Subject: Portable gas cutting tractor

We make gas welding and cutting equipment and sell it by catalogue to small fabrication shops. They cut long straight edges and weld preparations by hand, and then grind for hours. We want a portable gas cutting tractor: a motor-driven carriage that runs on a loose rail laid on the plate and carries one oxy-fuel torch beside it. We expect to sell 2,000 a year.

It should cut plate 5 to 50 mm thick square, and plate up to 30 mm at any bevel to 45 degrees. Travel speed is 150 to 800 mm/min, stepless, in both directions. Site mains (220 V, 50 Hz) sags by a tenth, and the speed must not change by more than 5% when it does. The machine drags its own hoses and cord, up to 10 N. The operator must also be able to push it freely along the rail to line up a cut.

One person carries everything. The tractor with its torch may weigh 11 kg, and any length of rail 7 kg. The load space of the van is 2.2 m long, but cuts of 3 m must run in one pass. The carriage, without hoses, should be at most 400 mm long. Square cuts must be settable anywhere from 80 to 190 mm from the rail's edge, and the nozzle must lift at least 30 mm above the plate.

Supply hoses have G 1/4 connections to EN 560, left-hand for fuel: acetylene at 0.5 bar, oxygen at 5 bar. The torch must take three-seat ANME nozzles with the 30 degree cone. Sparks, scale and iron dust are everywhere.

We turn, mill, grind, cut gears, press and weld in house. Our suppliers cover sand, investment and die casting, forging, plastics and rubber moulding, laser cutting, heat treatment, plating and painting.

# The design

**One groove to hold the line**

A cut is only as straight as the carriage's path, so I start with the rail. Two grooves, one under each pair of wheels, would guide well, but at a gauge of 160 mm the rail must then be about 180 wide. Scaled from the rail I end up with, it weighs 6.2 × 180/150 = 7.4 kg, over the 7 kg limit. So there is one groove, on the torch side, and the far wheels roll on the plate. The rail is 5 mm steel, 150 wide and 1,800 long, laser cut and then grooved. Fifty holes of 52 mm take out 4.2 kg and leave 6.2. A dovetail tongue hooks each rail into the next.

A carriage that runs off a bare end takes a lit torch with it. So each end of the joined rails carries a removable stop, 80 mm of 40 × 40 × 4 steel angle on two M4 screws. It meets the case between the wheels, 45 above the plate, so no wheel can climb it, and the drive wheel slips.

The groove is 2.5 deep with flanks 60 degrees apart. Without friction, a wheel climbs such a flank only under a side load of 1.7 times its own load. The two torch-side wheels set the line, so I give them little side play. The drive wheel rolls at a radius of 37 in the groove and the far one at 41 on the plate. Keyed to one axle they would scrub, so only the grooved front wheel is driven. All four are turned from C45.

**A speed that does not follow the mains**

A plain DC motor slows roughly with its voltage, so a 10% sag breaks the 5% limit. A regulated one would pass, but it puts a circuit board among iron dust and heat. I take a capacitor-run induction motor, 10 W at 1,500 rpm, which stays near mains frequency, and vary the speed mechanically. Change gears would do that in steps, and the brief says stepless.

A hardened steel cone on the motor shaft drives a phenolic ring of 58 mm at cone diameters from 6.4 to 40. Worm stages of 14:1 and 20:1 follow. At the slow end, 1,500 × 6.4/58/280 × 2π × 37 = 137 mm/min; at the fast end it is 859. The motor sits on a cradle that slides 65 mm parallel to the cone's flank, so the ring stays in one place. A dial with a pinion and rack moves it through 310 degrees, and speed is linear on the scale.

Both ends need that reserve. 1,500 rpm is also the synchronous speed of a four-pole motor at 50 Hz. A first stage of 15:1 would give 802 mm/min there, and a slip of only 1% would take it to 794. At the slow end a worn ring runs up to 9% fast, which would lift 150 to 163 mm/min; 137 rises only to 149.

The cradle also rocks on one of its two rods. A spring of 39 N acts 32 mm from that rod; less the motor's weight, it presses the cone on the ring with about 24 N, 44 mm above the rod. The need is small. A pull of 11 N at 37 mm is 0.41 N m at the axle. With 20% efficiency through both worms that is 0.007 N m on the ring's shaft, or 0.25 N at the ring's rim. At a friction coefficient of 0.2 the contact passes 4.8 N. The motor sees 0.005 N m of its 0.057 at top speed, before seal drag. The real limit is the drive wheel: counting on a cautious quarter of its load as grip, 11 N needs 44 N on it, just under half the machine's 93 N weight. The torch's overhang loads that side, so I expect about 11 N before it slips.

The last worm has a lead angle of 4.8 degrees and locks itself. That serves as the brake, but it also stops anyone pushing the carriage. So the last worm wheel runs free on the axle, and a sprung sleeve with 48 face teeth couples it. A lever on the deck withdraws the sleeve. The teeth are pointed, so they find a gap within 4.8 mm of travel. The 44 N spring holds them to 44/tan 30° = 76 N at a radius of 11.4, which is 23 N of pull at the rail.

The worms are case hardened and their wheels phosphor bronze. They run in grease in a die-cast housing, on 688 ball bearings, with three lip seals that keep grease off the cone.

**Keeping the tilt low**

The torch hangs from a fixed cross bar, a steel tube of 30 mm with a 3.5 wall and a rack cut along it. With 20 N at the far end of the feed, 296 mm from its holder, the plain tube bends about 0.03 mm. A feed block travels 150 mm along it. A square cut can lie 64 to 214 mm from the rail's edge.

I could put the bevel pivot at the bar. At 172 mm above the nozzle tip, it would throw the tip about 118 mm sideways at 45 degrees and use up most of the feed. Instead an upright rack slides in the feed block and carries the pivot at its foot, 87 above the tip. The tip then moves out 58 and rises 35. The rack has 36 mm of travel down, enough to bring the tip back to 5 above the plate, and 35 up. The price is that at 45 degrees each millimetre of height also shifts the cut by a millimetre.

A pad sprung with 90 N holds the height. Rubbing on two faces at 0.17 it gives 30 N, against some 13 N hanging. The height knob turns a pinion of 12 mm pitch diameter, so lifting needs (30 + 13) × 6 = 0.26 N m. Wing screws lock feed, bevel and torch.

Bar holder, feed block, bevel bracket and torch clamp are investment cast in A356, because their sleeves and lugs cross in several directions. Bores are machined and clamps slit afterwards. Body and lower case are die cast in A380 with 3 mm walls. At 2,000 a year that is a fair use of dies, and arches, grip and screw posts come in one piece. The case's wall rises behind the front wheels to close the arches against sparks.

**Two gases, three valves**

Valves on the torch would put the operator's hand beside the flame. I put three needle valves on a brass distributor screwed to the bar holder, for fuel, heating oxygen and cutting oxygen. Valve bodies, inlets and torch nipples are silver brazed, so a hose nut cannot unscrew them. Every fuel hose thread is left-hand. The torch has a 24 mm hexagon for a second spanner, which keeps the nozzle nut's torque out of the clamp.

The non-return valves in the hose tails do not stop a flame. So two flashback arrestors come in the box, G 1/4 and left-hand for fuel. They go on the regulators' outlets, and the manual, still to be written, must forbid lighting the torch without them.

Hoses to the torch hang in a tied loop. The supply hoses trail low to the plate, and a pole lifts only the light mains cord. Live passes a 500 mA fuse, for some 0.15 A running, and a centre-off reversing switch. Body, case and motor are earthed.

**Putting it together**

The axle's bushes and seals go into the castings first. The axle then passes, thin end first, through worm wheel, sleeve and spring. The worm shafts, lid, friction wheel and loaded cradle follow from above and behind. The harness has a loop that lets the body lift 83 mm to reach its plug. The post's screws go in from inside the body, so it is fitted before the body closes. Wheels, bar and torch come next, then the distributor, free of oil and leak tested. For service, the clips and the sleeve's screw come out and the axle can be drawn.

**Against the brief**

Speed is 137 to 859 mm/min both ways at the motor's rated 1,500 rpm. The top stays at 800 down to 1,500 × 800/859 = 1,397 rpm, a slip of 7%. The motor carries under a tenth of its rated torque, before seal drag, so I expect it to slip less. The top speed is to be tested, as is the 5% limit in a sag. Pull is estimated at 11 N against 10, before the free wheels' own drag, so it is not shown yet; with the torch fed right in, the drive wheel carries less and slips sooner, so it is to be tested there. First the wheel's load must be worked out: below 10/0.25 = 40 N plus four times that drag, it needs ballast. Free pushing is met with the clutch out, its teeth 2.3 mm apart. The tractor's mass budget is 9.5 kg against 11, to be weighed; a rail is 6.2 kg against 7, or 6.6 with both stops on it, met. A rail with its tongue is 1,835 mm long against 2,200, met. Two rails, less 85 mm at each end for the stops and the 302 mm of case between them, give 3,600 − 170 − 302 = 3,128 mm of run against 3,000, met. The carriage is 353 mm long from grip to tail wheel against 400, met. Square cuts from 64 to 214 mm cover 80 to 190, met. The nozzle lifts to 40 mm against 30, met. The bevel reaches the 45 degrees asked, met; in 30 mm plate that is a cut of 30/cos 45° = 42 mm, still to be tested. Gas connections (G 1/4, left-hand for fuel) and nozzle seat (30 degree cone) are met; tightness at 5 bar, dust reaching the cone, and cut quality over the plate range, with the nozzle changed to suit, are to be tested.

Some weak spots stay open. The far wheels need clean plate: 1 mm of scale under both drops the tip by up to 1.8 mm, so they need scrapers, which are not in the model yet. Cutting right to a plate's ends needs packing under rail and wheels. A fully bevelled cut cannot lie nearer than about 127 mm to the rail. I have still to ask the buyer about both. Fully bevelled, lowered and fed in, the hose ends clear the carriage by an estimated 6 mm, to be measured before release. A ring worn from 58 to 55 mm runs the carriage 6 to 9% fast; the manual must say when to change it. There is no emergency stop, and neither switch nor clutch shuts the gas, so the operator stays beside it. That does not remove the hazard: a stop button and a quick gas shut-off must be added. Before release the rail's end stops are to be tried with the carriage driven and pushed.

design.py (build123d, millimetres) builds the pieces and their assembly, and ends with product, the parts list, where each made piece names the folder of its shop programs. Its other words: bodies: what moves as one, the first standing still; joins: how the copies of a body hold; joints: a tree, each at 0 in the pose drawn; holds_by: the pair that keeps a setting, or hand, or load; stops: copies that meet at the end of a range; couples: gears, screws, belts and cables; followers: pushed along until they touch; springs: their two ends; cables: drawn only; order: each copy with the way it comes from, and how far; show: about six seconds of the product at work; prop: only held or worked on; yearly: how many are made in a year; spec: the ratings, loads, sizes and flows of such a product; drives: what moves each axis; tools: tool points with their payload; tolerances: datums, sizes and fits that matter, by piece. Part 1 of 4:

FILE: design.py
"""Portable oxy-fuel cutting tractor: a cone-drive carriage on a loose rail, with one torch on two racks and a bevel pivot."""
from collections import namedtuple
from functools import cache
from math import acos, asin, atan, copysign, cos, degrees, pi, radians, sin, sqrt, tan

from build123d import *


O, X, Y, Z = Vector(0, 0, 0), Vector(1, 0, 0), Vector(0, 1, 0), Vector(0, 0, 1)
COARSE = {3: 0.5, 4: 0.7, 5: 0.8, 6: 1, 8: 1.25}
POINT, JIG_POINT = 140, 118  # points of carbide drills, and of twist drills on the drill press
LEAD_IN = 0.4
LEFT = True

# ---------------------------------------------------------------- machined features
Cut = namedtuple("Cut", "kind at way d depth pitch to over point", defaults=(0, None, 3, POINT))
Round = namedtuple("Round", "outer inner threads", defaults=((), ()))  # outlines as (diameter, z); threads as (d, pitch, from, to), with LEFT after a left-hand one
Gear = namedtuple("Gear", "module teeth start end shift helix backlash", defaults=(0, 0, 0.08))
Worm = namedtuple("Worm", "module starts d start end")
Bush = namedtuple("Bush", "d pitch across nut")  # of a panel part: its thread, the size over its flat, and its nut's width
Rack = namedtuple("Rack", "centre way up first last")  # module 1; gaps first to last, counted from centre


def drilled(at, way, d, depth):
    return Cut("drill", Vector(at), way, d, depth)


def tapped(at, way, d, depth, pitch=0):
    return Cut("tap", Vector(at), way, d, depth, pitch or COARSE[d])


def reamed(at, way, d, depth):
    return Cut("ream", Vector(at), way, d, depth)


def bored(at, way, d, depth):
    """A flat-bottomed H7 seat."""
    return Cut("bore", Vector(at), way, d, depth)


def mouth_of(at, way, d):
    """The lead-in at the far end of a hole that was reamed right through."""
    return Cut("mouth", Vector(at), way, d, 0)


def sunk(at, way, d, depth=0, over=3):
    """A counterbore, or with no depth a spot face."""
    return Cut("sink", Vector(at), way, d, depth, over=over)


def seat(at, way, d=8):
    """The 60 degree seat of a hose connection."""
    return Cut("seat", Vector(at), way, d, round(d / 2 / tan(radians(30)), 2))


def slotted(at, to, way, width, depth=0, over=3):
    return Cut("slot", Vector(at), way, width, depth, to=Vector(to), over=over)


def keyed(at, way, bush, side):
    """The D-hole in a wall for a threaded bush with a flat toward side; to is the middle of the hole's flat."""
    return Cut("keyed", Vector(at), way, bush.d + PANEL_PLAY, WALL + 1, to=Vector(at) + side * (bush.across - bush.d / 2 + PANEL_PLAY / 2))


def tick(at, to, way):
    """A scale's line, engraved with a 90 degree point."""
    return Cut("tick", Vector(at), way, 0.5, 0.25, to=Vector(to))


def slit(at, to, way, saw, width):
    """The saw's centre runs from at to to; way is along its arbor."""
    return Cut("slit", Vector(at), way, saw, width, to=Vector(to))


def jigged(*cuts):
    """Holes that are made on the drill press."""
    return [cut._replace(point=JIG_POINT) for cut in cuts]


def polar(r, angle, z=0):
    return Vector(r * cos(radians(angle)), r * sin(radians(angle)), z)


def section(points, plane=Plane.XY):
    """The half section of a round shape about the plane's z axis, from (diameter, z) corners."""
    corners = [p for k, p in enumerate(points) if p != points[k - 1]]
    return Face(Wire.make_polygon([plane.from_local_coords((d / 2, 0, z)) for d, z in corners]))


def round_section(shape):
    inner = shape.inner or [(0, shape.outer[0][1]), (0, shape.outer[-1][1])]
    return section([*shape.outer, *inner[::-1]])


def spun(at, way, points):
    """A solid of revolution along way; the outline is closed on the axis."""
    plane = Plane(Vector(at), z_dir=way)
    return Solid.revolve(section([(0, points[0][1]), *points, (0, points[-1][1])], plane), 360, Axis(plane.origin, way))


def boss(at, way, d, length, draft=0):
    """A round boss that is d across at at, and narrows by draft along way."""
    return spun(at, way, [(d, 0), (d - 2 * length * tan(radians(draft)), length)])


def pin(at, way, d, depth, draft=2):
    """The room of a die's core pin."""
    return spun(at, way, [(d, -0.01), (d, 0), (d - 2 * depth * tan(radians(draft)), depth)])


def inside_corners(shape, rings=False):
    """The sharp concave edges of a casting; with rings, only those round its bosses and pins."""
    faces = {}
    for face in shape.faces():
        for edge in face.edges():
            faces.setdefault(edge, []).append(face)
    normals = {edge: [f.normal_at(edge @ 0.5) for f in pair] for edge, pair in faces.items() if len(pair) == 2 and (not rings or edge.is_closed and edge.geom_type == GeomType.CIRCLE)}
    return [edge for edge, (a, b) in normals.items() if a.dot(b) < 0.9 and shape.is_inside(edge @ 0.5 + (a - b) * 0.05 + (a + b) * 0.002)]


def block(x0, x1, y0, y1, z0, z1):
    return Solid.make_box(x1 - x0, y1 - y0, z1 - z0, Plane((x0, y0, z0)))


def stadium(a, b, way, width):
    """The face of a slot from a to b, square to way."""
    side, run = way.cross(b - a).normalized() * width / 2, (b - a).normalized() * width / 2
    return Face(Wire([Edge.make_line(a - side, b - side), Edge.make_three_point_arc(b - side, b + run, b + side),
                      Edge.make_line(b + side, a + side), Edge.make_three_point_arc(a + side, a - run, a - side)]))


def pilot(cut):
    """Diameter and full depth of the drilled hole under a tap or reamer."""
    return (round(round((cut.d - cut.pitch) * 20) / 20, 2), cut.depth + 2.5 * cut.pitch) if cut.kind == "tap" else (round(cut.d - 0.2, 2), cut.depth + (cut.point == POINT))


def cutter(cut):
    """The room that a feature takes out of its piece."""
    if cut.kind == "slot":
        return Solid.extrude(stadium(cut.at - cut.way * cut.over, cut.to - cut.way * cut.over, cut.way, cut.d), cut.way * (cut.over + cut.depth))
    if cut.kind == "slit":
        return Solid.extrude(stadium(cut.at - cut.way * cut.depth / 2, cut.to - cut.way * cut.depth / 2, cut.way, cut.d), cut.way * cut.depth)
    if cut.kind == "tick":
        return Solid.make_loft([stadium(cut.at + cut.way * h, cut.to + cut.way * h, cut.way, cut.d - 2 * h).outer_wire() for h in (cut.depth - 0.02, -0.1)], ruled=True)
    if cut.kind == "keyed":
        return boss(cut.at - cut.way * cut.over, cut.way, cut.d, cut.over + cut.depth).split(Plane(cut.to, z_dir=cut.at - cut.to))
    if cut.kind == "seat":
        return spun(cut.at, cut.way, [(cut.d, -cut.over), (cut.d, 0), (0, cut.depth)])
    mouth = [(cut.d + 2 * LEAD_IN, -cut.over), (cut.d + 2 * LEAD_IN, 0), (cut.d, LEAD_IN)] if cut.kind in ("ream", "bore", "mouth") else [(cut.d, -cut.over)]
    if cut.kind == "mouth":
        return spun(cut.at, cut.way, mouth)
    d, depth = pilot(cut) if cut.kind in ("tap", "ream") else (cut.d, cut.depth)
    tip = [(d, cut.depth), (d, depth), (0, depth + d / 2 / tan(radians(cut.point / 2)))] if cut.kind in ("drill", "tap", "ream") else []
    return spun(cut.at, cut.way, [*mouth, (cut.d, cut.depth), *tip])


def machine(cuts):
    for cut in cuts:
        add(cutter(cut), mode=Mode.SUBTRACT)


def stepped(z, *steps, inside=False, edge=0.4):
    """An outline from z through steps (diameter, end z); edges that stand out are chamfered, except beside a step marked (d, z, 0)."""
    points, sign = [], -1 if inside else 1
    for k, (d, end, *plain) in enumerate(steps):
        for at, other, way in ((z, k - 1, 1), (end, k + 1, -1)):
            beside = steps[other] if 0 <= other < len(steps) else None
            c = edge if beside is None else 0 if len(beside) > 2 else min(edge, max(sign * (d - beside[0]) / 2, 0))
            points += [(round(d - 2 * sign * c, 3), at), (d, round(at + way * c, 3))][::way] if c else [(d, at)]
        z = end
    return points


def pitch_d(gear):
    return gear.module * gear.teeth / cos(radians(gear.helix))


def tip_d(gear):
    return round(pitch_d(gear) + 2 * gear.module * (1 + gear.shift), 2)


def tooth_gaps(gear):
    """The gaps of an involute gear; a tooth points along +x at the middle of its face."""
    m, r, helix = gear.module, pitch_d(gear) / 2, radians(gear.helix)
    angle = atan(tan(radians(20)) / cos(helix))
    base, root, top = r * cos(angle), r - m * (1.25 - gear.shift), tip_d(gear) / 2 + 0.35
    involute = lambda a: tan(a) - a
    thick = pi / 2 / gear.teeth + (gear.shift * m * tan(angle) - gear.backlash / 2) / r + involute(angle)
    half = lambda rho: 180 / gear.teeth - degrees(thick - involute(acos(min(base / rho, 1))))
    low, z, length = max(base, root + 0.25 * m), gear.start - 0.5, gear.end - gear.start + 1
    twist = degrees(length * tan(helix) / r)
    middle, radii = 180 / gear.teeth - twist / 2, [low + (top - low) * (k / 5) ** 1.5 for k in range(6)]
    left, right = ([polar(rho, middle + s * half(rho), z) for rho in radii] for s in (1, -1))
    floor = [polar(root, middle + s * half(low) * 0.7, z) for s in (1, -1)]
    outline = Face(Wire([Edge.make_spline(left), Edge.make_spline(right), Edge.make_line(left[-1], right[-1]),
                         *Wire.make_polygon([left[0], *floor, right[0]], close=False).edges()]))
    gap = Solid.extrude_linear_with_rotation(outline, (0, 0, z), (0, 0, length), twist) if twist else Solid.extrude(outline, Z * length)
    return [gap.rotate(Axis.Z, k * 360 / gear.teeth) for k in range(gear.teeth)]


def lead_angle(worm):
    return degrees(asin(worm.module * worm.starts / worm.d))


def lead(worm):
    return round(pi * worm.d * tan(radians(lead_angle(worm))), 3)


def groove_width(worm, d):
    """The axial width of a worm's groove at diameter d; it holds the backlash."""
    return lead(worm) / worm.starts / 2 + 0.12 + (d - worm.d) * tan(radians(20))


def worm_grooves(worm):
    """A right-hand worm's grooves, turn by turn; one faces +x at the middle of its length."""
    root, top, step = worm.d - 2.5 * worm.module, worm.d + 2 * worm.module + 0.4, lead(worm) / worm.starts
    outline = section([(d, s * groove_width(worm, d) / 2) for d, s in ((root, -1), (top, -1), (top, 1), (root, 1))])
    turn = Solid.sweep(outline, Wire([Edge.make_helix(lead(worm), lead(worm), worm.d / 2)]), is_frenet=True)
    reach = int((worm.end - worm.start) / 2 / step) + 1
    return [turn.translate(Z * ((worm.start + worm.end) / 2 + k * step)) for k in range(-reach - worm.starts, reach + 1)]


def rack_gaps(rack, width=20):
    side = rack.way.cross(rack.up)
    corners = [rack.centre - side * width / 2 + rack.up * h + rack.way * s * (pi / 4 + 0.04 + h * tan(radians(20))) for h, s in ((-1.25, -1), (1.2, -1), (1.2, 1), (-1.25, 1))]
    gap = Solid.extrude(Face(Wire.make_polygon(corners)), side * width)
    return [gap.translate(rack.way * k * pi) for k in range(rack.first, rack.last + 1)]


def dog_root(r):
    """How far the clutch's 60 degree grooves lie under the teeth's middle plane; their flanks are radial."""
    return r * tan(pi / 2 / DOG_TEETH) / tan(radians(30))


def dog_gaps(out, phase):
    """The grooves between face teeth that point along z to the side out; phase is in pitches."""
    top = DOG_TIP + 0.05
    vees = [Wire.make_polygon([(r, 0, DOG_X - out * dog_root(r)), *[(r, s * (dog_root(r) + top) * tan(radians(30)), DOG_X + out * top) for s in (-1, 1)]])
            for r in (DOG_BORE / 2 - 0.5, DOG_D / 2 + 0.5)]
    gap = Solid.make_loft(vees, ruled=True)
    return [gap.rotate(Axis.Z, (k + phase) * 360 / DOG_TEETH) for k in range(DOG_TEETH)]


# ---------------------------------------------------------------- main sizes: x toward the torch, y along the rail, the axle at y = 0
GAUGE, WHEELBASE, AXLE_Z, IDLE_Z = 160, 238, 41, 25
WHEEL_IN, WHEEL_FACE, WHEEL_W, WHEEL_SINK = 73.5, 84, 8, 2.5
SIDE_PLAY = 0.05  # at each thrust face of the two wheels that set the line of the cut
GUIDE_LIFT = 3  # the torch-side wheels ride this high in the rail's groove; the far ones roll on the plate
AXLE_D, AXLE_STEP_D, PLAY, PRESS, END_FLOAT = 12, 14, 0.04, 0.04, 0.3  # the axle is stepped up on the torch side
WALL, DRAFT, STOCK = 3, 1.5, 0.5
BAR_Y, BAR_Z, BAR_D, BAR_WALL, BAR_ENDS = 16, 177, 30, 3.5, (-70, 310)
FEED_RANGE, HEIGHT_RANGE, BEVEL = (-95, 55), (-36, 35), 45  # at the inner stop the fully bevelled, lowered torch still clears the carriage
RACK_X, RACK_Y, RACK_W = 236, 41, 14
PIVOT_Z, TORCH_X, TORCH_Y = 92, 249, 82

# Rail
RAIL_L, RAIL_T, RAIL_SIDES, RAIL_Y = 1800, 5, (-60, 90), -114
GROOVE_DEPTH, GROOVE_FLOOR, GROOVE_FLANK = 2.5, 4, 30  # a wheel climbs these flanks only under a side load of 1.7 times its own
groove_half = lambda z: GROOVE_FLOOR / 2 + (z - RAIL_T + GROOVE_DEPTH) * tan(radians(GROOVE_FLANK))
RAIL_HOLE, RAIL_PITCH, RAIL_COUNT, RAIL_ROWS = 52, 60, 25, ((44, 172), (-19, 202))
TONGUE_L, TONGUE_ROOT, TONGUE_TIP, TONGUE_PLAY = 35, 84, 108, 0.3
RAIL_CORNER, RAIL_EDGE = 2, 0.5  # the rail is carried by hand: its corners are rounded and its cut edges broken
# A stop of steel angle (leg, thickness, length) screws on at either end of a rail; it meets the lower case between the wheels, so no wheel can climb it
RAIL_STOP, RAIL_STOP_AT, RAIL_MIDDLE = (40, 4, 80), 85, sum(RAIL_SIDES) / 2
RAIL_STOP_SCREWS = [Vector(x, -24, RAIL_STOP[1]) for x in (-25, 25)]
RAIL_STOP_CUTS = jigged(*[drilled(p, -Z, 4.5, RAIL_STOP[1] + 1) for p in RAIL_STOP_SCREWS])
RAIL_CUTS = jigged(*[tapped((RAIL_MIDDLE + p.X, y, RAIL_T), -Z, 4, RAIL_T + 1) for p in RAIL_STOP_SCREWS for y in (RAIL_STOP_AT + p.Y, RAIL_L - RAIL_STOP_AT - p.Y)])

# Gear train for 150 to 800 mm/min, with a reserve for motor slip and ring wear: a cone of 6.4 to 40 on a ring of 58, then worms of 14:1 and 20:1
FAST_Z, RING_Y, RING_D = 66, 96, 58
SLOW_WORM, FAST_WORM = Worm(1.5, 1, 18, 30, 52), Worm(1, 2, 14, 12, 36)
AXLE_GEAR = Gear(1.5, 20, -5, 5, helix=lead_angle(SLOW_WORM), backlash=0.12)
MIDDLE_GEAR = Gear(1, 28, FAST_Z - 4, FAST_Z + 4, helix=lead_angle(FAST_WORM), backlash=0.12)
SLOW_Y = round((pitch_d(AXLE_GEAR) + SLOW_WORM.d) / 2, 2)
FAST_X = -round((pitch_d(MIDDLE_GEAR) + FAST_WORM.d) / 2, 2)
CONE_ANGLE, CONE_SLOW, CONE_FAST, CONE_BASE, CONE_L = 15, 6.4, 40, 41.4, 68
CONE_MID = (CONE_SLOW + CONE_FAST) / 2
STROKE = (CONE_FAST - CONE_MID) / 2 / sin(radians(CONE_ANGLE))  # each way from the middle speed
CONE_Y = RING_Y + (CONE_BASE - CONE_MID) / 2 / tan(radians(CONE_ANGLE))
MOTOR = Vector(FAST_X + (RING_D + CONE_MID) / 2, 146, FAST_Z)  # middle of the motor's flange face
MOTOR_W, MOTOR_L, MOTOR_PCD, MOTOR_PILOT, MOTOR_FLANGE = 70, 68, 82, 64, 7
SLIDE = Plane(MOTOR, x_dir=polar(1, CONE_ANGLE), z_dir=Z)  # the cradle's frame; its y runs along the cone's flank
MOTOR_WAY = polar(1, 90 - CONE_ANGLE)  # the motor's axis in that frame
ROD_D, ROD_Z, ROD_XS, ROD_Y, GUIDE_L = 8, 22, (-14, 18), 11, 76
GUIDE_BUSH_D, GUIDE_BUSH_L = 11, 8
ROD_SEAT, ROD_PAD = ROD_Z - 3, 9
ROD_SPAN = round(GUIDE_L + 2 * STROKE + ROD_PAD + 0.3, 1)
ROD_PADS = [SLIDE.from_local_coords((x, ROD_Y + s * ROD_SPAN / 2, ROD_SEAT - FAST_Z)) for x in ROD_XS for s in (-1, 1)]
# The dial's rack lies beside the first rod and level with it, so its teeth neither cock nor rock the cradle, and ring wear leaves their mesh alone
DIAL, DIAL_RACK_Z, MESH_GAP = Vector(-30, 164, 0), ROD_Z - 1, 0.2
DIAL_GEAR = Gear(1, 24, DIAL_RACK_Z - 1, DIAL_RACK_Z + 7)
DIAL_FOOT = DIAL_GEAR.start - 1  # top of the dial shaft's bearing in the lower case
DIAL_MESH = SLIDE.to_local_coords(DIAL + Z * DIAL_RACK_Z) + X * (pitch_d(DIAL_GEAR) / 2 + MESH_GAP)
SHIFTER, CRANK, CLUTCH_TURN = Vector(-39.5, 0, 0), 4, 115  # the crank stops 25 degrees past centre
BEARING_D, BEARING_W, BEARING_BORE = 16, 5, 8
# Each bearing 688 has one tight ring, pressed by itself, and one that slides: the one beside the friction wheel is tight on its shaft, the others in their seats
BEARING_SEAT, JOURNAL = BEARING_D - 0.008, BEARING_BORE + 0.006  # N7 and k5
SLIP_SEAT, SLIP_JOURNAL = BEARING_D + 0.01, BEARING_BORE - 0.01  # H7 and g5
SLEEVE_D, SLEEVE_L = 7, 8  # hollow dowels round M5 screws
SLEEVE_SLIP, SLEEVE_POSITION = SLEEVE_D + 0.05, 0.05  # a dowel is snug in the lower piece and has play in the upper, for the seats' position error

# Lower case
CASE_HALF, CASE_ENDS, CASE_BOTTOM, CASE_CREASE, CASE_TOP, CASE_CHAMFER = 73, (-48, 255), 10, 30, 64, 10
CASE_FLOOR, HUB_FACE = CASE_BOTTOM + WALL, 71.8
WELL_R = 49  # the wall rises behind each front wheel and laps the body's arch, to keep sparks and scale out
BUSH_D, BUSH_L, BUSH_FLANGE = 18, 6.5, 1.5
CASE_SCREWS, CASE_SCREW_Z, CASE_SEAT = [Vector(x, y, 0) for y in (66, 217) for x in (-62.5, 62.5)], 97, 105
CASE_POST_BORE = 10.5  # inside its fillet, each hollow post ends in a flat seat for the head of an ISO 4762 M5
BOX_XS, BOX_YS, BOX_CORNER, BOX_FOOT = (-58, 22), (-23, 47), 9, 26  # the gear housing's plan
BOX_CORNERS = [(Vector(x - sx * BOX_CORNER, y - sy * BOX_CORNER, 0), Vector(sx, sy, 0).normalized()) for y, sy in zip(BOX_YS, (-1, 1)) for x, sx in zip(BOX_XS, (-1, 1))]
BOX_CORNERS[3] = (Vector(BOX_XS[1] - BOX_CORNER, 21.5, 0), X)  # this ear stands aside for the cone
BOX_SCREWS = [centre + way * (BOX_CORNER + 5.5) for centre, way in BOX_CORNERS]
DOWELLED, LID_DOWELLED = (0, 3), (1, 2)  # the diagonal pair of each four screws that carries hollow dowels
ELECTRIC_Z = 21
ELECTRIC_PADS = [Vector(-53, 166, 0), Vector(-53, 116, 0), Vector(-41, 210, 0), Vector(-36, 187, 0)]  # connector, capacitor, cable clip and earth
CASE_CUTS = [
    *[sunk(p + Z * CASE_SEAT, -Z, 16) for p in CASE_SCREWS],
    *[sunk(p + Z * BOX_FOOT, -Z, 13) for p in BOX_SCREWS],
    *[sunk(p, -Z, 11) for p in ROD_PADS], sunk(DIAL + Z * DIAL_FOOT, -Z, 16),
    *[drilled(p + Z * CASE_SEAT, -Z, 5.5, 10) for p in CASE_SCREWS],
    *[reamed(CASE_SCREWS[k] + Z * CASE_SEAT, -Z, SLEEVE_D, 4) for k in DOWELLED],
    *jigged(*[reamed(BOX_SCREWS[k] + Z * BOX_FOOT, -Z, SLEEVE_D, 4.2) for k in DOWELLED], *[tapped(p + Z * BOX_FOOT, -Z, 5, 18) for p in BOX_SCREWS],
            *[tapped(p, -Z, 4, 11) for p in ROD_PADS], *[tapped(p + Z * ELECTRIC_Z, -Z, 4, 13) for p in ELECTRIC_PADS], reamed(DIAL + Z * DIAL_FOOT, -Z, 8, 11)),
    reamed((HUB_FACE, 0, AXLE_Z), -X, BUSH_D, 2 * HUB_FACE + 2), mouth_of((-HUB_FACE, 0, AXLE_Z), X, BUSH_D),
    *[cut for s in (1, -1) for cut in (
        sunk((s * HUB_FACE, 0, AXLE_Z), X * -s, 25),
        sunk((s * HUB_FACE, WHEELBASE, IDLE_Z), X * -s, 25), tapped((s * HUB_FACE, WHEELBASE, IDLE_Z), X * -s, 8, 14))]]

# Body
BODY_HALF, BODY_ENDS, BODY_SKIRT, DECK, BODY_EDGE, BODY_DRAFT = 78, (-53, 260), 27, 125, 11, 1
FRONT_RIM, FRONT_ARCH, REAR_ARCH = 63, 43, 28
SHUT_OFF = 3  # the lean of the front arch's flank and of the grip's cheeks, along which the die's halves shut on each other
HUMP_HALF, HUMP_ENDS, HUMP_TOP, HUMP_SLOPE, HUMP_EDGE = 56, (103, 245), 161, 5, 7
GRIP_HALF, GRIP_EDGE = 71, 2.5
GRIP_TOP = [(-90, 102), (-85, 109), (-63, 118), (-58, 118), (-47, DECK - 0.5), (-40, DECK - 0.5)]
GRIP_UNDER = [(-95, 94), (-72, 94), (-62, 90), (-56, 82), (-40, 82)]
LUG_YS, LUG_ZS, LUG_W, LUG_FACE, LUG_BOLT_Z = (45, 135), (82, 113), 16, 81.5, 96  # lugs for a radius bar or heat shield, kept flat to freeze with the wall
POST, POST_SEAT = Vector(-11, BAR_Y, 0), DECK + 1
POST_SCREWS, POST_SCREW_Z = [POST + Y * s * 22 for s in (-1, 1)], 116
POST_DOWELS, POST_DOWEL_DEPTH = [POST + Vector(s * 12, s * 21, 0) for s in (-1, 1)], 5  # their grooved half is driven into the deck
GUARD_Y, GUARD_W, GUARD_FACE, GUARD_TOP = WHEELBASE - REAR_ARCH - 4, 5, 81, 46  # the rib ahead of the guide wheel
DECK_SCREW = Vector(-55, -12, DECK)  # blanks the tapped boss for accessories
DIAL_BOSS = (135, 158)
WIRING_Z = 112
EARTH, HARNESS_PADS = Vector(-63, 172, WIRING_Z), [Vector(-58.5, y, WIRING_Z) for y in (141, 194)]  # bosses under the deck for the earth screw and two clips
SWITCH_WAY = Vector(0, sin(radians(HUMP_SLOPE)), cos(radians(HUMP_SLOPE)))
SWITCH_Y, SWITCH_DEPTH = 121, WALL + 26
SWITCH = Vector(-36, SWITCH_Y, HUMP_TOP - (SWITCH_Y - HUMP_ENDS[0]) * tan(radians(HUMP_SLOPE)))
WALL_WAY = Vector(-cos(radians(BODY_DRAFT)), 0, sin(radians(BODY_DRAFT)))
SOCKET, FUSE = (Vector(-BODY_HALF + (90 - BODY_SKIRT) * tan(radians(BODY_DRAFT)), y, 90) for y in (158, 124))
# Switch, fuse holder and socket each have a flat on the bush, a D-hole, and a toothed washer under the nut
PANEL_BUSH, SOCKET_BUSH, PANEL_PLAY, PANEL_WASHER, PANEL_NUT = Bush(12, 0.75, 11, 17), Bush(16, 1, 15, 19), 0.2, 0.5, 3
BODY_CUTS = [
    *[sunk(p + Z * CASE_SEAT, Z, 13) for p in CASE_SCREWS],
    *jigged(*[reamed(CASE_SCREWS[k] + Z * CASE_SEAT, Z, SLEEVE_SLIP, 4.2) for k in DOWELLED], *[tapped(p + Z * CASE_SEAT, Z, 5, 13.5) for p in CASE_SCREWS]),
    *[sunk(p + Z * POST_SCREW_Z, Z, 18) for p in POST_SCREWS], sunk(DIAL + Z * DIAL_BOSS[0], Z, 16),
    reamed(DIAL + Z * DIAL_BOSS[0], Z, 8, 24), drilled(SHIFTER + Z * (DECK - WALL), Z, 9.5, 4), *[drilled(p + Z * POST_SCREW_Z, Z, 9, 11) for p in POST_SCREWS],
    *jigged(*[reamed(p + Z * POST_SEAT, -Z, 4, 6) for p in POST_DOWELS]),
    *[cut for y in LUG_YS for cut in (sunk((LUG_FACE, y, LUG_BOLT_Z), -X, 13), tapped((LUG_FACE, y, LUG_BOLT_Z), -X, 6, 12))],
    keyed(SWITCH, -SWITCH_WAY, PANEL_BUSH, X), keyed(SOCKET, -WALL_WAY, SOCKET_BUSH, Y), keyed(FUSE, -WALL_WAY, PANEL_BUSH, Y),
    *jigged(*[tapped(p, Z, 4, 8.3) for p in (EARTH, *HARNESS_PADS)], tapped(DECK_SCREW, -Z, 5, 11))]

# Gear housing
BOX_BOTTOM, BOX_TOP, COLUMN_D = 14, 80, 13.5
SEAL_FACES, CAP_FACE, CAP_SCREW = (-61.5, 25.5), 50, 14.5
CAP_NECK = 21  # 0.5 clear of the heads of the bearing cap's two ISO 4762 M4
SEALS, SEAL_W = ((AXLE_D, 19), (AXLE_STEP_D, 20)), 5  # shaft and seat of the far and the torch-side lip seal
LOW_BEARING, FRONT_BEARING, REAR_BEARING = 19, -25, 74
GASKET_T, GASKET_HOLE = 0.5, 7.4
LID_Z = BOX_TOP + GASKET_T
LID_EAR, LID_BOSS, STOP_Z, STOP_R = LID_Z + 7, LID_Z + 12, LID_Z + 13.7, 12
STOP_LEAD = degrees(asin(4 / STOP_R))
CAP_SCREWS = [Vector(FAST_X + s * CAP_SCREW, CAP_FACE, FAST_Z) for s in (-1, 1)]
BOX_CUTS = [
    bored((0, SLOW_Y, LOW_BEARING + BEARING_W), -Z, BEARING_SEAT, BEARING_W), sunk((0, SLOW_Y, LOW_BEARING), -Z, 13, 1),
    *[reamed(BOX_SCREWS[k] + Z * BOX_TOP, -Z, SLEEVE_D, 4) for k in LID_DOWELLED],
    *[sunk(p + Z * BOX_FOOT, Z, 13) for p in BOX_SCREWS], *[drilled(p + Z * BOX_TOP, -Z, 5.5, 56) for p in BOX_SCREWS],
    *[reamed(BOX_SCREWS[k] + Z * BOX_FOOT, Z, SLEEVE_SLIP, 4.2) for k in DOWELLED],
    *[cut for x, way, (shaft, d) in zip(SEAL_FACES, (X, -X), SEALS) for cut in (
        sunk((x, 0, AXLE_Z), way, d + 6), drilled((x, 0, AXLE_Z), way, shaft + 1, 9), bored((x, 0, AXLE_Z), way, d, SEAL_W))],
    sunk((FAST_X, CAP_FACE, FAST_Z), -Y, 38), bored((FAST_X, CAP_FACE, FAST_Z), -Y, 20, 8), *[tapped(p, -Y, 4, 8.5) for p in CAP_SCREWS],
    bored((FAST_X, FRONT_BEARING + BEARING_W + 0.5, FAST_Z), -Y, BEARING_SEAT, BEARING_W + 0.5), sunk((FAST_X, FRONT_BEARING, FAST_Z), -Y, 13, 0.5)]
LID_CUTS = [
    bored((0, SLOW_Y, LID_Z), Z, BEARING_SEAT, BEARING_W + END_FLOAT), sunk((0, SLOW_Y, LID_Z + BEARING_W + END_FLOAT), Z, 13, 0.5), reamed(SHIFTER + Z * LID_Z, Z, 8, 14),
    *[drilled(p + Z * LID_Z, Z, 5.5, 9) for p in BOX_SCREWS], *[reamed(BOX_SCREWS[k] + Z * LID_Z, Z, SLEEVE_SLIP, 3.7) for k in LID_DOWELLED]]
BEARING_CAP = Round(stepped(CAP_FACE - 5, (19.98, CAP_FACE), (37, CAP_FACE + 4), (CAP_NECK, 86)),
                    stepped(CAP_FACE - 5, (16.4, REAR_BEARING - 1), (SLIP_SEAT, REAR_BEARING + BEARING_W + END_FLOAT), (12.5, 82), (14, 86), inside=True))
CAP_CUTS = jigged(*[drilled((s * CAP_SCREW, 0, CAP_FACE + 4), -Z, 4.5, 6) for s in (-1, 1)])

# Shafts and gears, with z the product's coordinate along each axis
# The drive wheel is clamped against the axle's shoulder; it and the last clip hold the torch-side bush between them
CLIP_T, CLIP_D = 1.15, 9
CLIP_XS = (-51.4, -13.25, 7.1, round(HUB_FACE - BUSH_L - SIDE_PLAY - CLIP_T, 2))
KEY_X, WHEEL_SEAT, SHOULDER_X, DRIVE_BORE = -25.5, WHEEL_FACE - WHEEL_SINK, HUB_FACE + BUSH_FLANGE + SIDE_PLAY, 10
AXLE_ENDS = (-WHEEL_SEAT - 0.2, WHEEL_SEAT - 0.3)
# The axle goes in from the torch side. Its first three clip grooves and the sleeve screw's seat lie on the thin length, which passes inside the first seal's lip;
# each lip meets only a 20 degree lead-in from 2 under its shaft (DIN 3760) and the ground track behind it
LIP_LEAD, AXLE_STEP_X = round(1 / tan(radians(20)), 2), 10
clip_grooves = lambda d, xs: [p for x in xs for p in ((d, x), (CLIP_D, x), (CLIP_D, x + CLIP_T), (d, x + CLIP_T))]
lip_lead = lambda d, x: [(d - 2, x), (d, x + LIP_LEAD)]
AXLE = Round([*lip_lead(AXLE_D - PLAY, AXLE_ENDS[0]), *clip_grooves(AXLE_D - PLAY, CLIP_XS[:3]), *lip_lead(AXLE_STEP_D - PLAY, AXLE_STEP_X), *clip_grooves(AXLE_STEP_D - PLAY, CLIP_XS[3:]),
              *stepped(CLIP_XS[3], (AXLE_STEP_D - PLAY, SHOULDER_X), (DRIVE_BORE - 0.02, AXLE_ENDS[1]), edge=0.2)[2:]])
KEY_W, KEY_L, KEY_DEPTH, KEY_START, PIN_SEAT = 3, 6, 1.6, SHOULDER_X + 1.8, 4.7
AXLE_CUTS = [tapped(Z * AXLE_ENDS[0], Z, 5, 8), tapped(Z * AXLE_ENDS[1], -Z, 5, 8),
             sunk((AXLE_D / 2, 0, KEY_X), -X, 7.4, AXLE_D / 2 - PIN_SEAT), tapped((PIN_SEAT, 0, KEY_X), -X, 4, 12.5),
             slotted((DRIVE_BORE / 2, 0, KEY_START), (DRIVE_BORE / 2, 0, KEY_START + KEY_L - KEY_W), -X, KEY_W, KEY_DEPTH)]
# The clutch has pointed face teeth, 4.8 of travel apart; the spring draws them into the nearest gap. DOG_X is their middle plane, and DOG_TIP their height over it
DOG_TEETH, DOG_D, DOG_BORE, DOG_X, DOG_TIP, HUB_END = 48, 26, 19.5, -13.1, 0.4, -12
AXLE_WHEEL = Round(stepped(DOG_X - DOG_TIP, (DOG_D, AXLE_GEAR.start), (tip_d(AXLE_GEAR), AXLE_GEAR.end), (24, 7)), stepped(DOG_X - DOG_TIP, (DOG_BORE, HUB_END), (AXLE_D, 7), inside=True, edge=0.2))
SHIFT_GAP = 0.5  # with the clutch in, the shift pin stands clear and the teeth take the spring
FLANGE_X, SPRING_X, SLEEVE_STROKE = SHIFTER.X - 2 - SHIFT_GAP, -32, CRANK - SHIFT_GAP
DOG_SLEEVE = Round(stepped(-45, (34, FLANGE_X), (DOG_D, DOG_X + DOG_TIP)), stepped(-45, (18, SPRING_X), (AXLE_D, -15), (DOG_BORE, DOG_X + DOG_TIP), inside=True, edge=0.2))
DOG_SLEEVE_CUTS = [slotted((DOG_D / 2, 0, KEY_X - 0.5), (DOG_D / 2, 0, KEY_X + CRANK), -X, 7.1, 8.5)]  # for the head of the screw that keys it; unscrewed, it lets the axle be drawn
SLOW_SHAFT = Round(stepped(LOW_BEARING, (SLIP_JOURNAL, LOW_BEARING + BEARING_W), (10, SLOW_WORM.start), (SLOW_WORM.d + 2 * SLOW_WORM.module, SLOW_WORM.end),
                           (13, MIDDLE_GEAR.start), (9.98, LID_Z), (SLIP_JOURNAL, LID_Z + BEARING_W), edge=0.3))
GEAR_PIN_Z = MIDDLE_GEAR.end + 4
SLOW_SHAFT_CUTS = jigged(reamed((5, 0, GEAR_PIN_Z), -X, 3, 12))
MIDDLE_WHEEL = Round(stepped(MIDDLE_GEAR.start, (tip_d(MIDDLE_GEAR), MIDDLE_GEAR.end), (17, GEAR_PIN_Z + 4)), stepped(MIDDLE_GEAR.start, (10, GEAR_PIN_Z + 4), inside=True))
MIDDLE_WHEEL_CUTS = jigged(reamed((0, 8.5, GEAR_PIN_Z), -Y, 3, 19))
RING_SCREW = RING_Y + 7
FAST_END_D, FAST_END = 7.98, (REAR_BEARING + BEARING_W + 1, RING_SCREW + 4)  # the seal's track (DIN 3760) and the friction wheel's seat, plunge ground after hardening
FAST_SHAFT = Round(stepped(FRONT_BEARING, (SLIP_JOURNAL, FRONT_BEARING + BEARING_W), (9.3, FAST_WORM.start), (FAST_WORM.d + 2 * FAST_WORM.module, FAST_WORM.end),
                           (9.3, REAR_BEARING), (JOURNAL, FAST_END[0]), (FAST_END_D, FAST_END[1]), edge=0.3))
FAST_SHAFT_CUTS = [slotted((-8, -3.5, RING_SCREW), (8, -3.5, RING_SCREW), Y, 6)]
RING_SEAT = 48
FRICTION_HUB = Round(stepped(RING_Y - 5, (54, RING_Y - 3), (RING_SEAT - 0.06, RING_Y + 3), (18, RING_SCREW + 4)), stepped(RING_Y - 5, (8, RING_SCREW + 4), inside=True))
FRICTION_HUB_CUTS = jigged(tapped((0, 9, RING_SCREW), -Y, 4, 7))
RING_TAPER = 3 * tan(radians(CONE_ANGLE))
FRICTION_RING = Round([(RING_D - 2, RING_Y - 3), (RING_D + RING_TAPER, RING_Y - 1.5), (RING_D - RING_TAPER, RING_Y + 1.5), (RING_D - 4, RING_Y + 3)], stepped(RING_Y - 3, (RING_SEAT, RING_Y + 3), inside=True))
CONE_HUB = 9
CONE = Round([(17.2, -CONE_HUB), (18, 0.4 - CONE_HUB), (18, -2.2), (19.4, -1.5), (CONE_BASE - 1, -1.5), (CONE_BASE, -1), (CONE_BASE, 0), (CONE_BASE - 2 * CONE_L * tan(radians(CONE_ANGLE)), CONE_L)])
CONE_BORE = reamed(Z * -CONE_HUB, Z, 8, 25)  # ground to H7 after hardening; the wheel runs out in the 2 beyond the motor's shaft
CONE_CUTS = [CONE_BORE, *jigged(tapped((0, 9, -5.2), -Y, 4, 7))]
LEVER_Z, LEVER_SET = (126, 135, 140), 15  # hub, paddle and top; the lever is set back so that it clears the post
SHIFT_SHAFT = Round(stepped(59, (14, LID_Z - 0.2), (8 - PLAY, LEVER_Z[2])))
SHIFT_SHAFT_CUTS = [*jigged(reamed(polar(CRANK, 90 + LEVER_SET, 59), Z, 4, 8), reamed(polar(4, LEVER_SET, STOP_Z), polar(-1, LEVER_SET), 3, 10)), slotted((-8, -3.5, 129.5), (8, -3.5, 129.5), Y, 6)]
DIAL_HUB = DIAL_BOSS[1] + 0.7
DIAL_PIN_Z, DIAL_SHOULDER = DIAL_GEAR.end + 4, DIAL_GEAR.end + 8
DIAL_PINION = Round(stepped(DIAL_GEAR.start, (tip_d(DIAL_GEAR), DIAL_GEAR.end), (13, DIAL_SHOULDER)), stepped(DIAL_GEAR.start, (8, DIAL_SHOULDER), inside=True))
DIAL_PINION_CUTS = jigged(reamed((6.5, 0, DIAL_PIN_Z), -X, 3, 15))
DIAL_SHAFT = Round(stepped(CASE_BOTTOM + 1, (8 - PLAY, DIAL_SHOULDER), (10, DIAL_BOSS[0]), (8 - PLAY, DIAL_HUB + 11), edge=0.2))
DIAL_SHAFT_CUTS = [slotted((-8, 3.5, DIAL_HUB + 3.5), (8, 3.5, DIAL_HUB + 3.5), -Y, 6), *jigged(reamed((4, 0, DIAL_PIN_Z), -X, 3, 10))]

# Motor cradle, in the SLIDE frame
PLATE_T, PLUNGER, CRADLE_ROCK = 7, Vector(ROD_XS[1], -17, 48 - FAST_Z), 1
CRADLE_RACK_SCREWS = [Vector(DIAL_MESH.X + 5.2, y, DIAL_MESH.Z) for y in (17, 43)]
MOTOR_SCREWS = [polar(s * MOTOR_PCD / sqrt(8), -CONE_ANGLE, t * MOTOR_PCD / sqrt(8)) for s in (-1, 1) for t in (-1, 1)]
ROD_LEVEL = ROD_Z - FAST_Z
EYE_D, EYE = 10, Vector(PLUNGER.X, PLUNGER.Y - 7, ROD_LEVEL - 0.45)  # round the second rod; set low, it lets the cone follow 1.5 of ring wear
CRADLE_CUTS = [
    reamed((ROD_XS[0], ROD_Y - GUIDE_L / 2, ROD_LEVEL), Y, GUIDE_BUSH_D, GUIDE_L + 2), drilled(EYE, Y, EYE_D, 21),
    drilled(PLUNGER, -Z, 6.75, 24), tapped(PLUNGER, -Z, 8, 11.5), *jigged(*[tapped(p, -Z, 3, 7) for p in CRADLE_RACK_SCREWS]),
    sunk(O, -MOTOR_WAY, MOTOR_PILOT + 0.1, 2.2), *[tapped(p, -MOTOR_WAY, 5, PLATE_T + 2) for p in MOTOR_SCREWS]]
CRADLE_RACK = Rack(Vector(0, 0, 3), Y, -X, -12, 12)
CRADLE_RACK_SIZE = (10, 82, 6)
CRADLE_RACK_CUTS = jigged(*[drilled(p - DIAL_MESH + Z * 6, -Z, 3.4, 8) for p in CRADLE_RACK_SCREWS])
GUIDE_ROD = Round(stepped(-ROD_SPAN / 2 - 5, (ROD_D - PLAY, ROD_SPAN / 2 + 5)))
GUIDE_ROD_CUTS = [*[slotted((t * 3, -9, s * (ROD_SPAN / 2 + 0.5)), (t * 3, 9, s * (ROD_SPAN / 2 + 0.5)), X * -t, 12) for t in (1, -1) for s in (-1, 1)],
                  *[drilled((3, 0, s * ROD_SPAN / 2), -X, 4.2, 8) for s in (-1, 1)]]
PAD_TIP, PAD_L, ADJUSTER_L = 22, 4, 8  # the plunger's tip lies this far under its boss's face
PAD = Round(stepped(0, (6.6, PAD_L)))
PAD_SPRING = dict(wire=0.9, outer=6.3, active_coils=6, free_length=15.7, fitted_length=PAD_TIP - PAD_L - ADJUSTER_L)  # 39 N
BRAKE_SPRING = dict(PAD_SPRING, wire=1.2, active_coils=4, free_length=12.3)  # 90 N on the height rack
CLUTCH_SPRING = dict(wire=1.5, outer=16.5, active_coils=4, free_length=30, fitted_length=round(SPRING_X - CLIP_XS[0] - CLIP_T, 2))  # 44 N; the teeth hold 23 N of pull


# Wheels; z is the distance from the carriage's middle
def wheel(d, flank, bore, hub, back, edge=0.4):
    """flank: the height and width of the bevel on each side of the tread."""
    rise, run = flank
    rim = [(d - 2 * rise, WHEEL_FACE - WHEEL_W), (d, WHEEL_FACE - WHEEL_W + run), (d, WHEEL_FACE - run), (d - 2 * rise, WHEEL_FACE)]
    return Round([(hub - 0.8, back), (hub, back + 0.4), (hub, WHEEL_FACE - WHEEL_W), *rim], stepped(back, (bore, WHEEL_SEAT), (17, WHEEL_FACE), inside=True, edge=edge))


VEE_RUN = WHEEL_W / 2 - groove_half(GUIDE_LIFT)
VEE, FLAT = (VEE_RUN / tan(radians(GROOVE_FLANK)), VEE_RUN), (1, 1)
DRIVE_WHEEL, PLAIN_WHEEL = wheel(2 * (AXLE_Z - GUIDE_LIFT), VEE, DRIVE_BORE, 24, SHOULDER_X, 0.3), wheel(2 * AXLE_Z, FLAT, 15, 24, WHEEL_IN)
GUIDE_WHEEL, TAIL_WHEEL = wheel(2 * (IDLE_Z - GUIDE_LIFT), VEE, 15, 22, HUB_FACE + SIDE_PLAY), wheel(2 * IDLE_Z, FLAT, 15, 22, HUB_FACE + SIDE_PLAY)
IDLE_PIN = Round(stepped(HUB_FACE - 10, (8, HUB_FACE - 2), (6.2, HUB_FACE, 0), (AXLE_D - PLAY, WHEEL_SEAT + SIDE_PLAY), (16, WHEEL_FACE + 0.5)), threads=[(8, 1.25, HUB_FACE - 10, HUB_FACE - 2)])
IDLE_PIN_CUTS = [slotted((-10, 0, WHEEL_FACE + 0.5), (10, 0, WHEEL_FACE + 0.5), -Z, 2, 1.5)]

# Bar holder and cross bar
HOLDER_ENDS, SLEEVE_OD, POST_D, FLANGE_SIZE = (-66, 8), 40, 32, (36, 60, 10)
HOLDER_LUGS, LUG_HALF, LUG_D = [Vector(x, BAR_Y - 24, BAR_Z) for x in (-54, -14)], 9, 16
WING_SEAT = 14  # a spot face lets a wing screw's collar lie flat beside the sleeve
VALVE_XS, VALVE_Y, VALVE_Z, VALVE_TURNS = (-53, -28, -3), 40, 245, (140, 75, 40)
MANIFOLD_T, MANIFOLD_ZS, MANIFOLD_END = 16, (191, 229), -69
MANIFOLD_SCREWS = [Vector((a + b) / 2, VALVE_Y - MANIFOLD_T / 2, 211) for a, b in zip(VALVE_XS, VALVE_XS[1:])]
POLE_Y, POLE_Z, POLE_X, POLE_TOP, POLE_D, POLE_R, POLE_SEAT, POLE_ARM = 58, 170, -125, 400, 12, 24, 16, 60
POLE_WALL, POLE_HOLE = 1.5, 5.2  # the set screw passes the near wall as a key and bears on the far one
POLE_BOSS = 22  # the arm that takes the pole, both ways across
POLE_SCREW = Vector(HOLDER_ENDS[0] + 8, POLE_Y + POLE_BOSS / 2, POLE_Z)
HOLDER_CUTS = [
    slotted(POST + Vector(0, -22, POST_SEAT), POST + Vector(0, 22, POST_SEAT), Z, 50),
    *[tapped(p + Z * POST_SEAT, Z, 8, 13) for p in POST_SCREWS], *[reamed(p + Z * POST_SEAT, Z, 4, 6.5) for p in POST_DOWELS],
    *[cut for p in HOLDER_LUGS for cut in (sunk(p + Z * LUG_HALF, -Z, WING_SEAT), drilled(p + Z * LUG_HALF, -Z, 6.6, LUG_HALF - 0.5), tapped(p, -Z, 6, LUG_HALF + 2))],
    bored((HOLDER_ENDS[0], BAR_Y, BAR_Z), X, BAR_D, HOLDER_ENDS[1] - HOLDER_ENDS[0] + 1), reamed((HOLDER_ENDS[0], POLE_Y, POLE_Z), X, 12.1, POLE_SEAT),
    *[tapped(p, -Y, 5, 10.5) for p in MANIFOLD_SCREWS], tapped(POLE_SCREW, -Y, 5, 7),
    slit((HOLDER_ENDS[0] - 30, BAR_Y - 52, BAR_Z), (HOLDER_ENDS[1] + 30, BAR_Y - 52, BAR_Z), -Z, 80, 2)]
LEAN, SLIT_LEAN = 35, 45  # the feed knob and the feed block's slit lean toward the grip
KNOB_WAY, SLIT_WAY = (Z.rotate(Axis.X, a) for a in (LEAN, SLIT_LEAN))
TEETH_WAY, ACROSS_SLIT = KNOB_WAY.cross(X), SLIT_WAY.cross(X)
PINION_GEAR = Gear(1, 12, -8, 8, shift=0.3)
PINION_OFF = pitch_d(PINION_GEAR) / 2 + PINION_GEAR.shift  # from a rack's pitch line
BAR = Vector(0, BAR_Y, BAR_Z)
FEED_X, GUIDE_SCREW_X = 220, 204
BAR_PLAY = 0.09
CROSS_BAR = Round(stepped(BAR_ENDS[0], (BAR_D - BAR_PLAY, BAR_ENDS[1])), stepped(BAR_ENDS[0], (BAR_D - 2 * BAR_WALL, BAR_ENDS[1]), inside=True))
BAR_RACK = Rack(Vector(BAR_D / 2 - 1, 0, FEED_X), Z, X, -33, 20)
KEYWAY_WAY = polar(1, 90 - LEAN)
BAR_CUTS = [slotted(*[Z * (GUIDE_SCREW_X + x) - KEYWAY_WAY * BAR_D / 2 for x in FEED_RANGE], KEYWAY_WAY, 4, 2)]

# Feed block and height rack
BLOCK_ENDS, RIB_END, RIB_BOTTOM = (195, 257), 226, BAR_Z - 27
FEED_PINION = BAR + X * FEED_X + TEETH_WAY * (BAR_D / 2 - 1 + PINION_OFF)
HEIGHT_PINION = Vector(RACK_X, RACK_Y + RACK_W / 2 - 1 + PINION_OFF, 188)
PINION_BOSS, PINION_MOUTH, PINION_FOOT, KNOB_AT = 21, 20, 18, 37
GUIDE_ZS, GUIDE_HALF, GUIDE_LIP = (154, 212), 11, (1.5, 4)  # the rim round the guide's top: how far it stands out, and its height
STOP_NOTCH = 6  # in the guide's back, for the head of the rack's stop screw
FEED_LUG = BAR + X * 247 + SLIT_WAY * 25
HEIGHT_PAD = Vector(RACK_X + RACK_W / 2 + PAD_TIP, RACK_Y, 164)
BLOCK_CUTS = [
    bored(BAR + X * BLOCK_ENDS[1], -X, BAR_D, BLOCK_ENDS[1] - BLOCK_ENDS[0] + 1),
    *[cut for p, way in ((FEED_PINION, KNOB_WAY), (HEIGHT_PINION, X)) for cut in (
        bored(p + way * PINION_MOUTH, -way, 15, PINION_MOUTH + 8.2), reamed(p - way * 8.2, -way, 6, 6))],
    drilled(HEIGHT_PAD, -X, 6.75, 24), tapped(HEIGHT_PAD, -X, 8, 11),
    slotted((RACK_X, RACK_Y + 4, GUIDE_ZS[1]), (RACK_X, RACK_Y + GUIDE_HALF + 4, GUIDE_ZS[1]), -Z, 8, STOP_NOTCH),
    drilled((RACK_X, RACK_Y, GUIDE_ZS[1]), -Z, RACK_W, 60), tapped((GUIDE_SCREW_X, BAR_Y, RIB_BOTTOM), Z, 6, 14),
    sunk(FEED_LUG - ACROSS_SLIT * LUG_HALF, ACROSS_SLIT, WING_SEAT),
    drilled(FEED_LUG - ACROSS_SLIT * LUG_HALF, ACROSS_SLIT, 6.6, LUG_HALF - 0.5), tapped(FEED_LUG, ACROSS_SLIT, 6, LUG_HALF + 2),
    slit(BAR + X * (BLOCK_ENDS[1] + 35) + SLIT_WAY * 44, BAR + X * 228 + SLIT_WAY * 44, ACROSS_SLIT, 63, 1.5)]
GUIDE_PLAY = 0.08
GUIDE_SCREW = Round(stepped(-4, (10, 0), (4.6, 2, 0), (6, 11), (3.9, 13.7)), threads=[(6, 1, 11, 2)])
GUIDE_SCREW_CUTS = [slotted((-7, 0, -4), (7, 0, -4), Z, 1.5, 1.5)]
PINION = Round(stepped(-13.5, (6 - PLAY, PINION_GEAR.start), (tip_d(PINION_GEAR), PINION_GEAR.end), (8 - PLAY, KNOB_AT + 11), edge=0.3))
PINION_CUTS = [slotted((-8, 3.5, KNOB_AT + 3.5), (8, 3.5, KNOB_AT + 3.5), -Y, 6)]
PINION_BUSH = Round(stepped(PINION_GEAR.end, (15 + PRESS, PINION_MOUTH), (17, KNOB_AT - 0.7)), stepped(PINION_GEAR.end, (8, KNOB_AT - 0.7), inside=True))
BRACKET_TOP, RACK_TOP, SPIGOT_D, SPIGOT_L = GUIDE_ZS[0] - HEIGHT_RANGE[1], 251, 12, 15
RACK_SCREW_Z, STOP_SCREW_Z = BRACKET_TOP - 7, GUIDE_ZS[1] - STOP_NOTCH - HEIGHT_RANGE[0] + 2.75
HEIGHT_RACK = Rack(Vector(0, RACK_W / 2 - 1, HEIGHT_PINION.Z), Z, Y, -14, 14)
HEIGHT_SPIGOT = Round([(SPIGOT_D - 1, BRACKET_TOP - SPIGOT_L), (SPIGOT_D - 0.02, BRACKET_TOP - SPIGOT_L + 0.5), (SPIGOT_D - 0.02, BRACKET_TOP), (20, BRACKET_TOP), (20, RACK_TOP)])
HEIGHT_RACK_CUTS = jigged(tapped((0, -SPIGOT_D / 2, RACK_SCREW_Z), Y, 4, 14), tapped((0, RACK_W / 2, STOP_SCREW_Z), -Y, 3, 8))

# Bevel bracket and torch clamp, about the pivot's axis; y as in the product
PIVOT = Vector(RACK_X, 0, PIVOT_Z)
BRACKET_ENDS, BRACKET_D, PIVOT_D, COLLAR_D, COLLAR_END, SMALL_LUG = (23, 55), 26, 16, 35, 64, 14
COLLAR_Y, BEVEL_STOP_R, COLLAR_PIN_Y = BRACKET_ENDS[1] + 0.25, 13, 59
STOP_SLOT, STOP_SEAT = (3.4, 2.4), 5.7  # the stop pin's slot (width, depth) and its seat's depth
STOP_INSET = degrees((STOP_SLOT[0] - 3) / 2 / BEVEL_STOP_R)
BEVEL_LUG = Vector(0, 39, -16.5)
BRACKET_CUTS = [
    *[sunk(Y * y, way, 28) for y, way in zip(BRACKET_ENDS, (Y, -Y))], reamed(Y * BRACKET_ENDS[1], -Y, PIVOT_D, 34), reamed((0, BRACKET_ENDS[1], BEVEL_STOP_R), -Y, 3, STOP_SEAT),
    bored((0, RACK_Y, BRACKET_TOP - PIVOT_Z), -Z, SPIGOT_D, SPIGOT_L + 0.5),
    sunk((0, RACK_Y - 10, RACK_SCREW_Z - PIVOT_Z), Y, 8), drilled((0, RACK_Y - 10, RACK_SCREW_Z - PIVOT_Z), Y, 4.2, 5),
    drilled(BEVEL_LUG + X * LUG_HALF, -X, 6.6, LUG_HALF - 0.5), tapped(BEVEL_LUG, -X, 6, LUG_HALF + 2),
    slit((0, BRACKET_ENDS[0] - 25, -37), (0, BRACKET_ENDS[1] + 25, -37), -X, 63, 1.5)]
BEVEL_PIVOT = Round(stepped(BRACKET_ENDS[0] - 3, (24, BRACKET_ENDS[0]), (PIVOT_D - 0.02, COLLAR_Y), (13.98, 63)), stepped(BRACKET_ENDS[0] - 3, (9, 63), inside=True, edge=1))
BEVEL_PIVOT_CUTS = jigged(reamed((-7, 0, COLLAR_PIN_Y), X, 3, 16))
TORCH = Vector(TORCH_X - RACK_X, TORCH_Y, 0)
TORCH_D, CLAMP_D, CLAMP_HALF, CLAMP_NECK = 30, 38, 12, (23, 20)
CLAMP_LUG = TORCH + Y * 24
BEVEL_TICKS = [tick(*[Vector(r * cos(radians(a)), COLLAR_Y, -r * sin(radians(a))) for r in (14 if a % 15 == 0 else 15.5, 18.5)], Y) for a in range(0, BEVEL + 1, 5)]
CLAMP_CUTS = [
    bored(TORCH + Z * CLAMP_HALF, -Z, TORCH_D, 2 * CLAMP_HALF + 1), sunk(Y * COLLAR_Y, Y, 38), bored(Y * COLLAR_Y, Y, 14, 8.4),
    drilled(CLAMP_LUG + X * LUG_HALF, -X, 6.6, LUG_HALF - 0.5), tapped(CLAMP_LUG, -X, 6, LUG_HALF + 2), *jigged(reamed((-COLLAR_D / 2, COLLAR_PIN_Y, 0), X, 3, 36)),
    slit(TORCH + Vector(0, 43, 40), TORCH + Vector(0, 43, -40), -X, 63, 1.5)]

# Torch, with z as in the product. It takes the 30 degree three-seat cone of PNME and ANME nozzles
TORCH_ZS, HEAD_D, NOZZLE_TIP = (56, 126), 35, 5
NECK_D, NECK_HEX, NECK_HEX_L = 27, 24, 12  # a second spanner holds this hexagon against the nozzle nut, so no torque goes into clamp or rack
SEAT_Z, SEAT_D, SEAT_L, GAS_RINGS = 68, 16.6, 16, ((23, 71, 74), (15, 77.5, 80.5))
seat_d = lambda z: round(SEAT_D - 2 * (z - SEAT_Z) * tan(radians(15)), 3)
TORCH_THREAD = (20, 1.5, TORCH_ZS[0], 65.5)
TORCH_BODY = Round(
    stepped(TORCH_ZS[0], (NECK_D, 69), (TORCH_D - 0.02, PIVOT_Z + CLAMP_HALF), (33, 113), (HEAD_D, TORCH_ZS[1]), edge=0.5),
    [(20, TORCH_ZS[0]), (20, TORCH_THREAD[3]), (18.5, TORCH_THREAD[3]), (18.5, SEAT_Z), (SEAT_D, SEAT_Z), *[p for d, a, b in GAS_RINGS for p in ((seat_d(a), a), (d, a), (d, b), (seat_d(b), b))],
     (seat_d(SEAT_Z + SEAT_L + 1), SEAT_Z + SEAT_L + 1), (0, SEAT_Z + SEAT_L + 1), (0, TORCH_ZS[1])])
# Sockets for fuel, heating oxygen and cutting oxygen. Two lean, which sets the hose nuts 27 apart for the spanners: one along the rail and one away from the carriage,
# toward which the torch tilts for a bevel
SOCKET_D, SOCKET_L, BRAZE_GAP, SPLAY = 9, 9, 0.08, 15
PORT_TURNS, PORT_LEANS = (125, 255, 15), ((SPLAY, 70), (0, 0), (SPLAY, 15))  # each lean is (angle, toward)
TORCH_PORTS = [(polar(r, a, TORCH_ZS[1]), polar(sin(radians(lean)), toward, cos(radians(lean)))) for r, a, (lean, toward) in zip((11.3, 8, 10.5), PORT_TURNS, PORT_LEANS)]
FUEL_PORT, HEATING_PORT, CUTTING_PORT = TORCH_PORTS
# The fuel passage starts square on the flat head, and its short, thin end passes the oxygen ring with a wall of 2.3
FUEL_STEP = 38
TORCH_PASSAGES = [drilled(Z * (SEAT_Z + SEAT_L + 1), Z, 5, 10), drilled(FUEL_PORT[0], -Z, 4, FUEL_STEP), *jigged(drilled(FUEL_PORT[0] - Z * FUEL_STEP, -Z, 3, 15.5)),
                  drilled(HEATING_PORT[0], -Z, 4, 47.5), drilled(CUTTING_PORT[0], -CUTTING_PORT[1], 4, 36)]
TORCH_CUTS = [*TORCH_PASSAGES, *[sunk(p, -way, SOCKET_D, SOCKET_L) for p, way in TORCH_PORTS]]
NUT_HEX, NUT_ZS = 21, (46, 54, 64)
NOZZLE_NUT = Round([(NUT_HEX - 0.5, NUT_ZS[0]), (24.4, NUT_ZS[0] + 1.1), (24.4, NUT_ZS[1]), (18, NUT_ZS[1]), (18, NUT_ZS[1] + 3), (20, NUT_ZS[1] + 3), (20, NUT_ZS[2] - 1), (18, NUT_ZS[2])],
                   stepped(NUT_ZS[0], (13.5, NUT_ZS[2]), inside=True), [(20, 1.5, NUT_ZS[2], NUT_ZS[1] + 3)])
NIPPLE_HEX, NIPPLE_ZS, NIPPLE_TOP = 14, (27, 34), 44  # M12 x 1 hose connection with a 60 degree seat, left-hand for fuel, on a brazed stem
NIPPLE = Round([(SOCKET_D - 1, -SOCKET_L), (SOCKET_D - BRAZE_GAP, 0.4 - SOCKET_L), (SOCKET_D - BRAZE_GAP, NIPPLE_ZS[0]), (13.8, NIPPLE_ZS[0]), (16.4, NIPPLE_ZS[0] + 0.7), (16.4, NIPPLE_ZS[1] - 0.7), (13.8, NIPPLE_ZS[1]),
                (10.7, NIPPLE_ZS[1]), (10.7, NIPPLE_TOP - 7.5), (12, NIPPLE_TOP - 7.5), (12, NIPPLE_TOP - 0.6), (10.8, NIPPLE_TOP)], threads=[(12, 1, NIPPLE_TOP, NIPPLE_TOP - 7.5)])
FUEL_NIPPLE = NIPPLE._replace(threads=[(*NIPPLE.threads[0], LEFT)])
NIPPLE_CUTS = [seat(Z * NIPPLE_TOP, -Z), drilled(Z * NIPPLE_TOP, -Z, 4, 20), seat(Z * -SOCKET_L, Z, 6.5), drilled(Z * -SOCKET_L, Z, 4, 34)]

# Distributor and needle valves
VALVE_SPIGOT = (12, 8)  # valve bodies and inlets are brazed into the manifold
# The oxygen inlet leans down from a facet and has a neck, which sets the hose nuts 33 apart for the spanners
FUEL_Z, GALLERY_Z, FACET_TOP, INLET_LEAN, INLET_NECKS = 219, 202.5, 210, 30, (0, 13)
FACET_HALF, OXYGEN_WAY = (FACET_TOP - MANIFOLD_ZS[0]) / 2, -X.rotate(Axis.Y, -INLET_LEAN)
FACET_DEPTH = 2 * FACET_HALF * sin(radians(INLET_LEAN))
INLETS = [(Vector(MANIFOLD_END, VALVE_Y, FUEL_Z), -X), (Vector(MANIFOLD_END + FACET_HALF * tan(radians(INLET_LEAN)), VALVE_Y, FACET_TOP - FACET_HALF), OXYGEN_WAY)]
MANIFOLD_CUTS = [
    *[bored((x, VALVE_Y, MANIFOLD_ZS[1]), -Z, *VALVE_SPIGOT) for x in VALVE_XS],
    *[drilled((x, VALVE_Y, MANIFOLD_ZS[1]), -Z, 5, MANIFOLD_ZS[1] - z + 1) for x, z in zip(VALVE_XS, (FUEL_Z, GALLERY_Z, GALLERY_Z))],
    *[drilled((MANIFOLD_END, VALVE_Y, z), X, d, x - MANIFOLD_END) for z, d, x in zip((FUEL_Z - 1, GALLERY_Z), (4, 6), VALVE_XS[::2])],  # from the square end, before the facet is milled
    slotted(*[INLETS[1][0] + OXYGEN_WAY * FACET_DEPTH + OXYGEN_WAY.cross(Y) * s * 24 for s in (1, -1)], -OXYGEN_WAY, 20, FACET_DEPTH),
    *[bored(p, -way, *VALVE_SPIGOT) for p, way in INLETS],
    *[drilled(p + Y * MANIFOLD_T, -Y, 5.5, MANIFOLD_T + 1) for p in MANIFOLD_SCREWS]]
VALVE_FOOT, VALVE_TOP, VALVE_FACE, VALVE_SEAT, VALVE_LIFT = MANIFOLD_ZS[1] - VALVE_Z, 23, 9.5, 2.5, 1
VALVE_BOTTOM, SPIGOT_FIT = VALVE_FOOT - VALVE_SPIGOT[1] + 0.5, VALVE_SPIGOT[0] - BRAZE_GAP
INLET_THREAD, INLET_L, INLET_STEM = (13.16, 1.337), 17, VALVE_SPIGOT[1] - 0.5  # G1/4 with a 60 degree seat to EN 560, left-hand for fuel
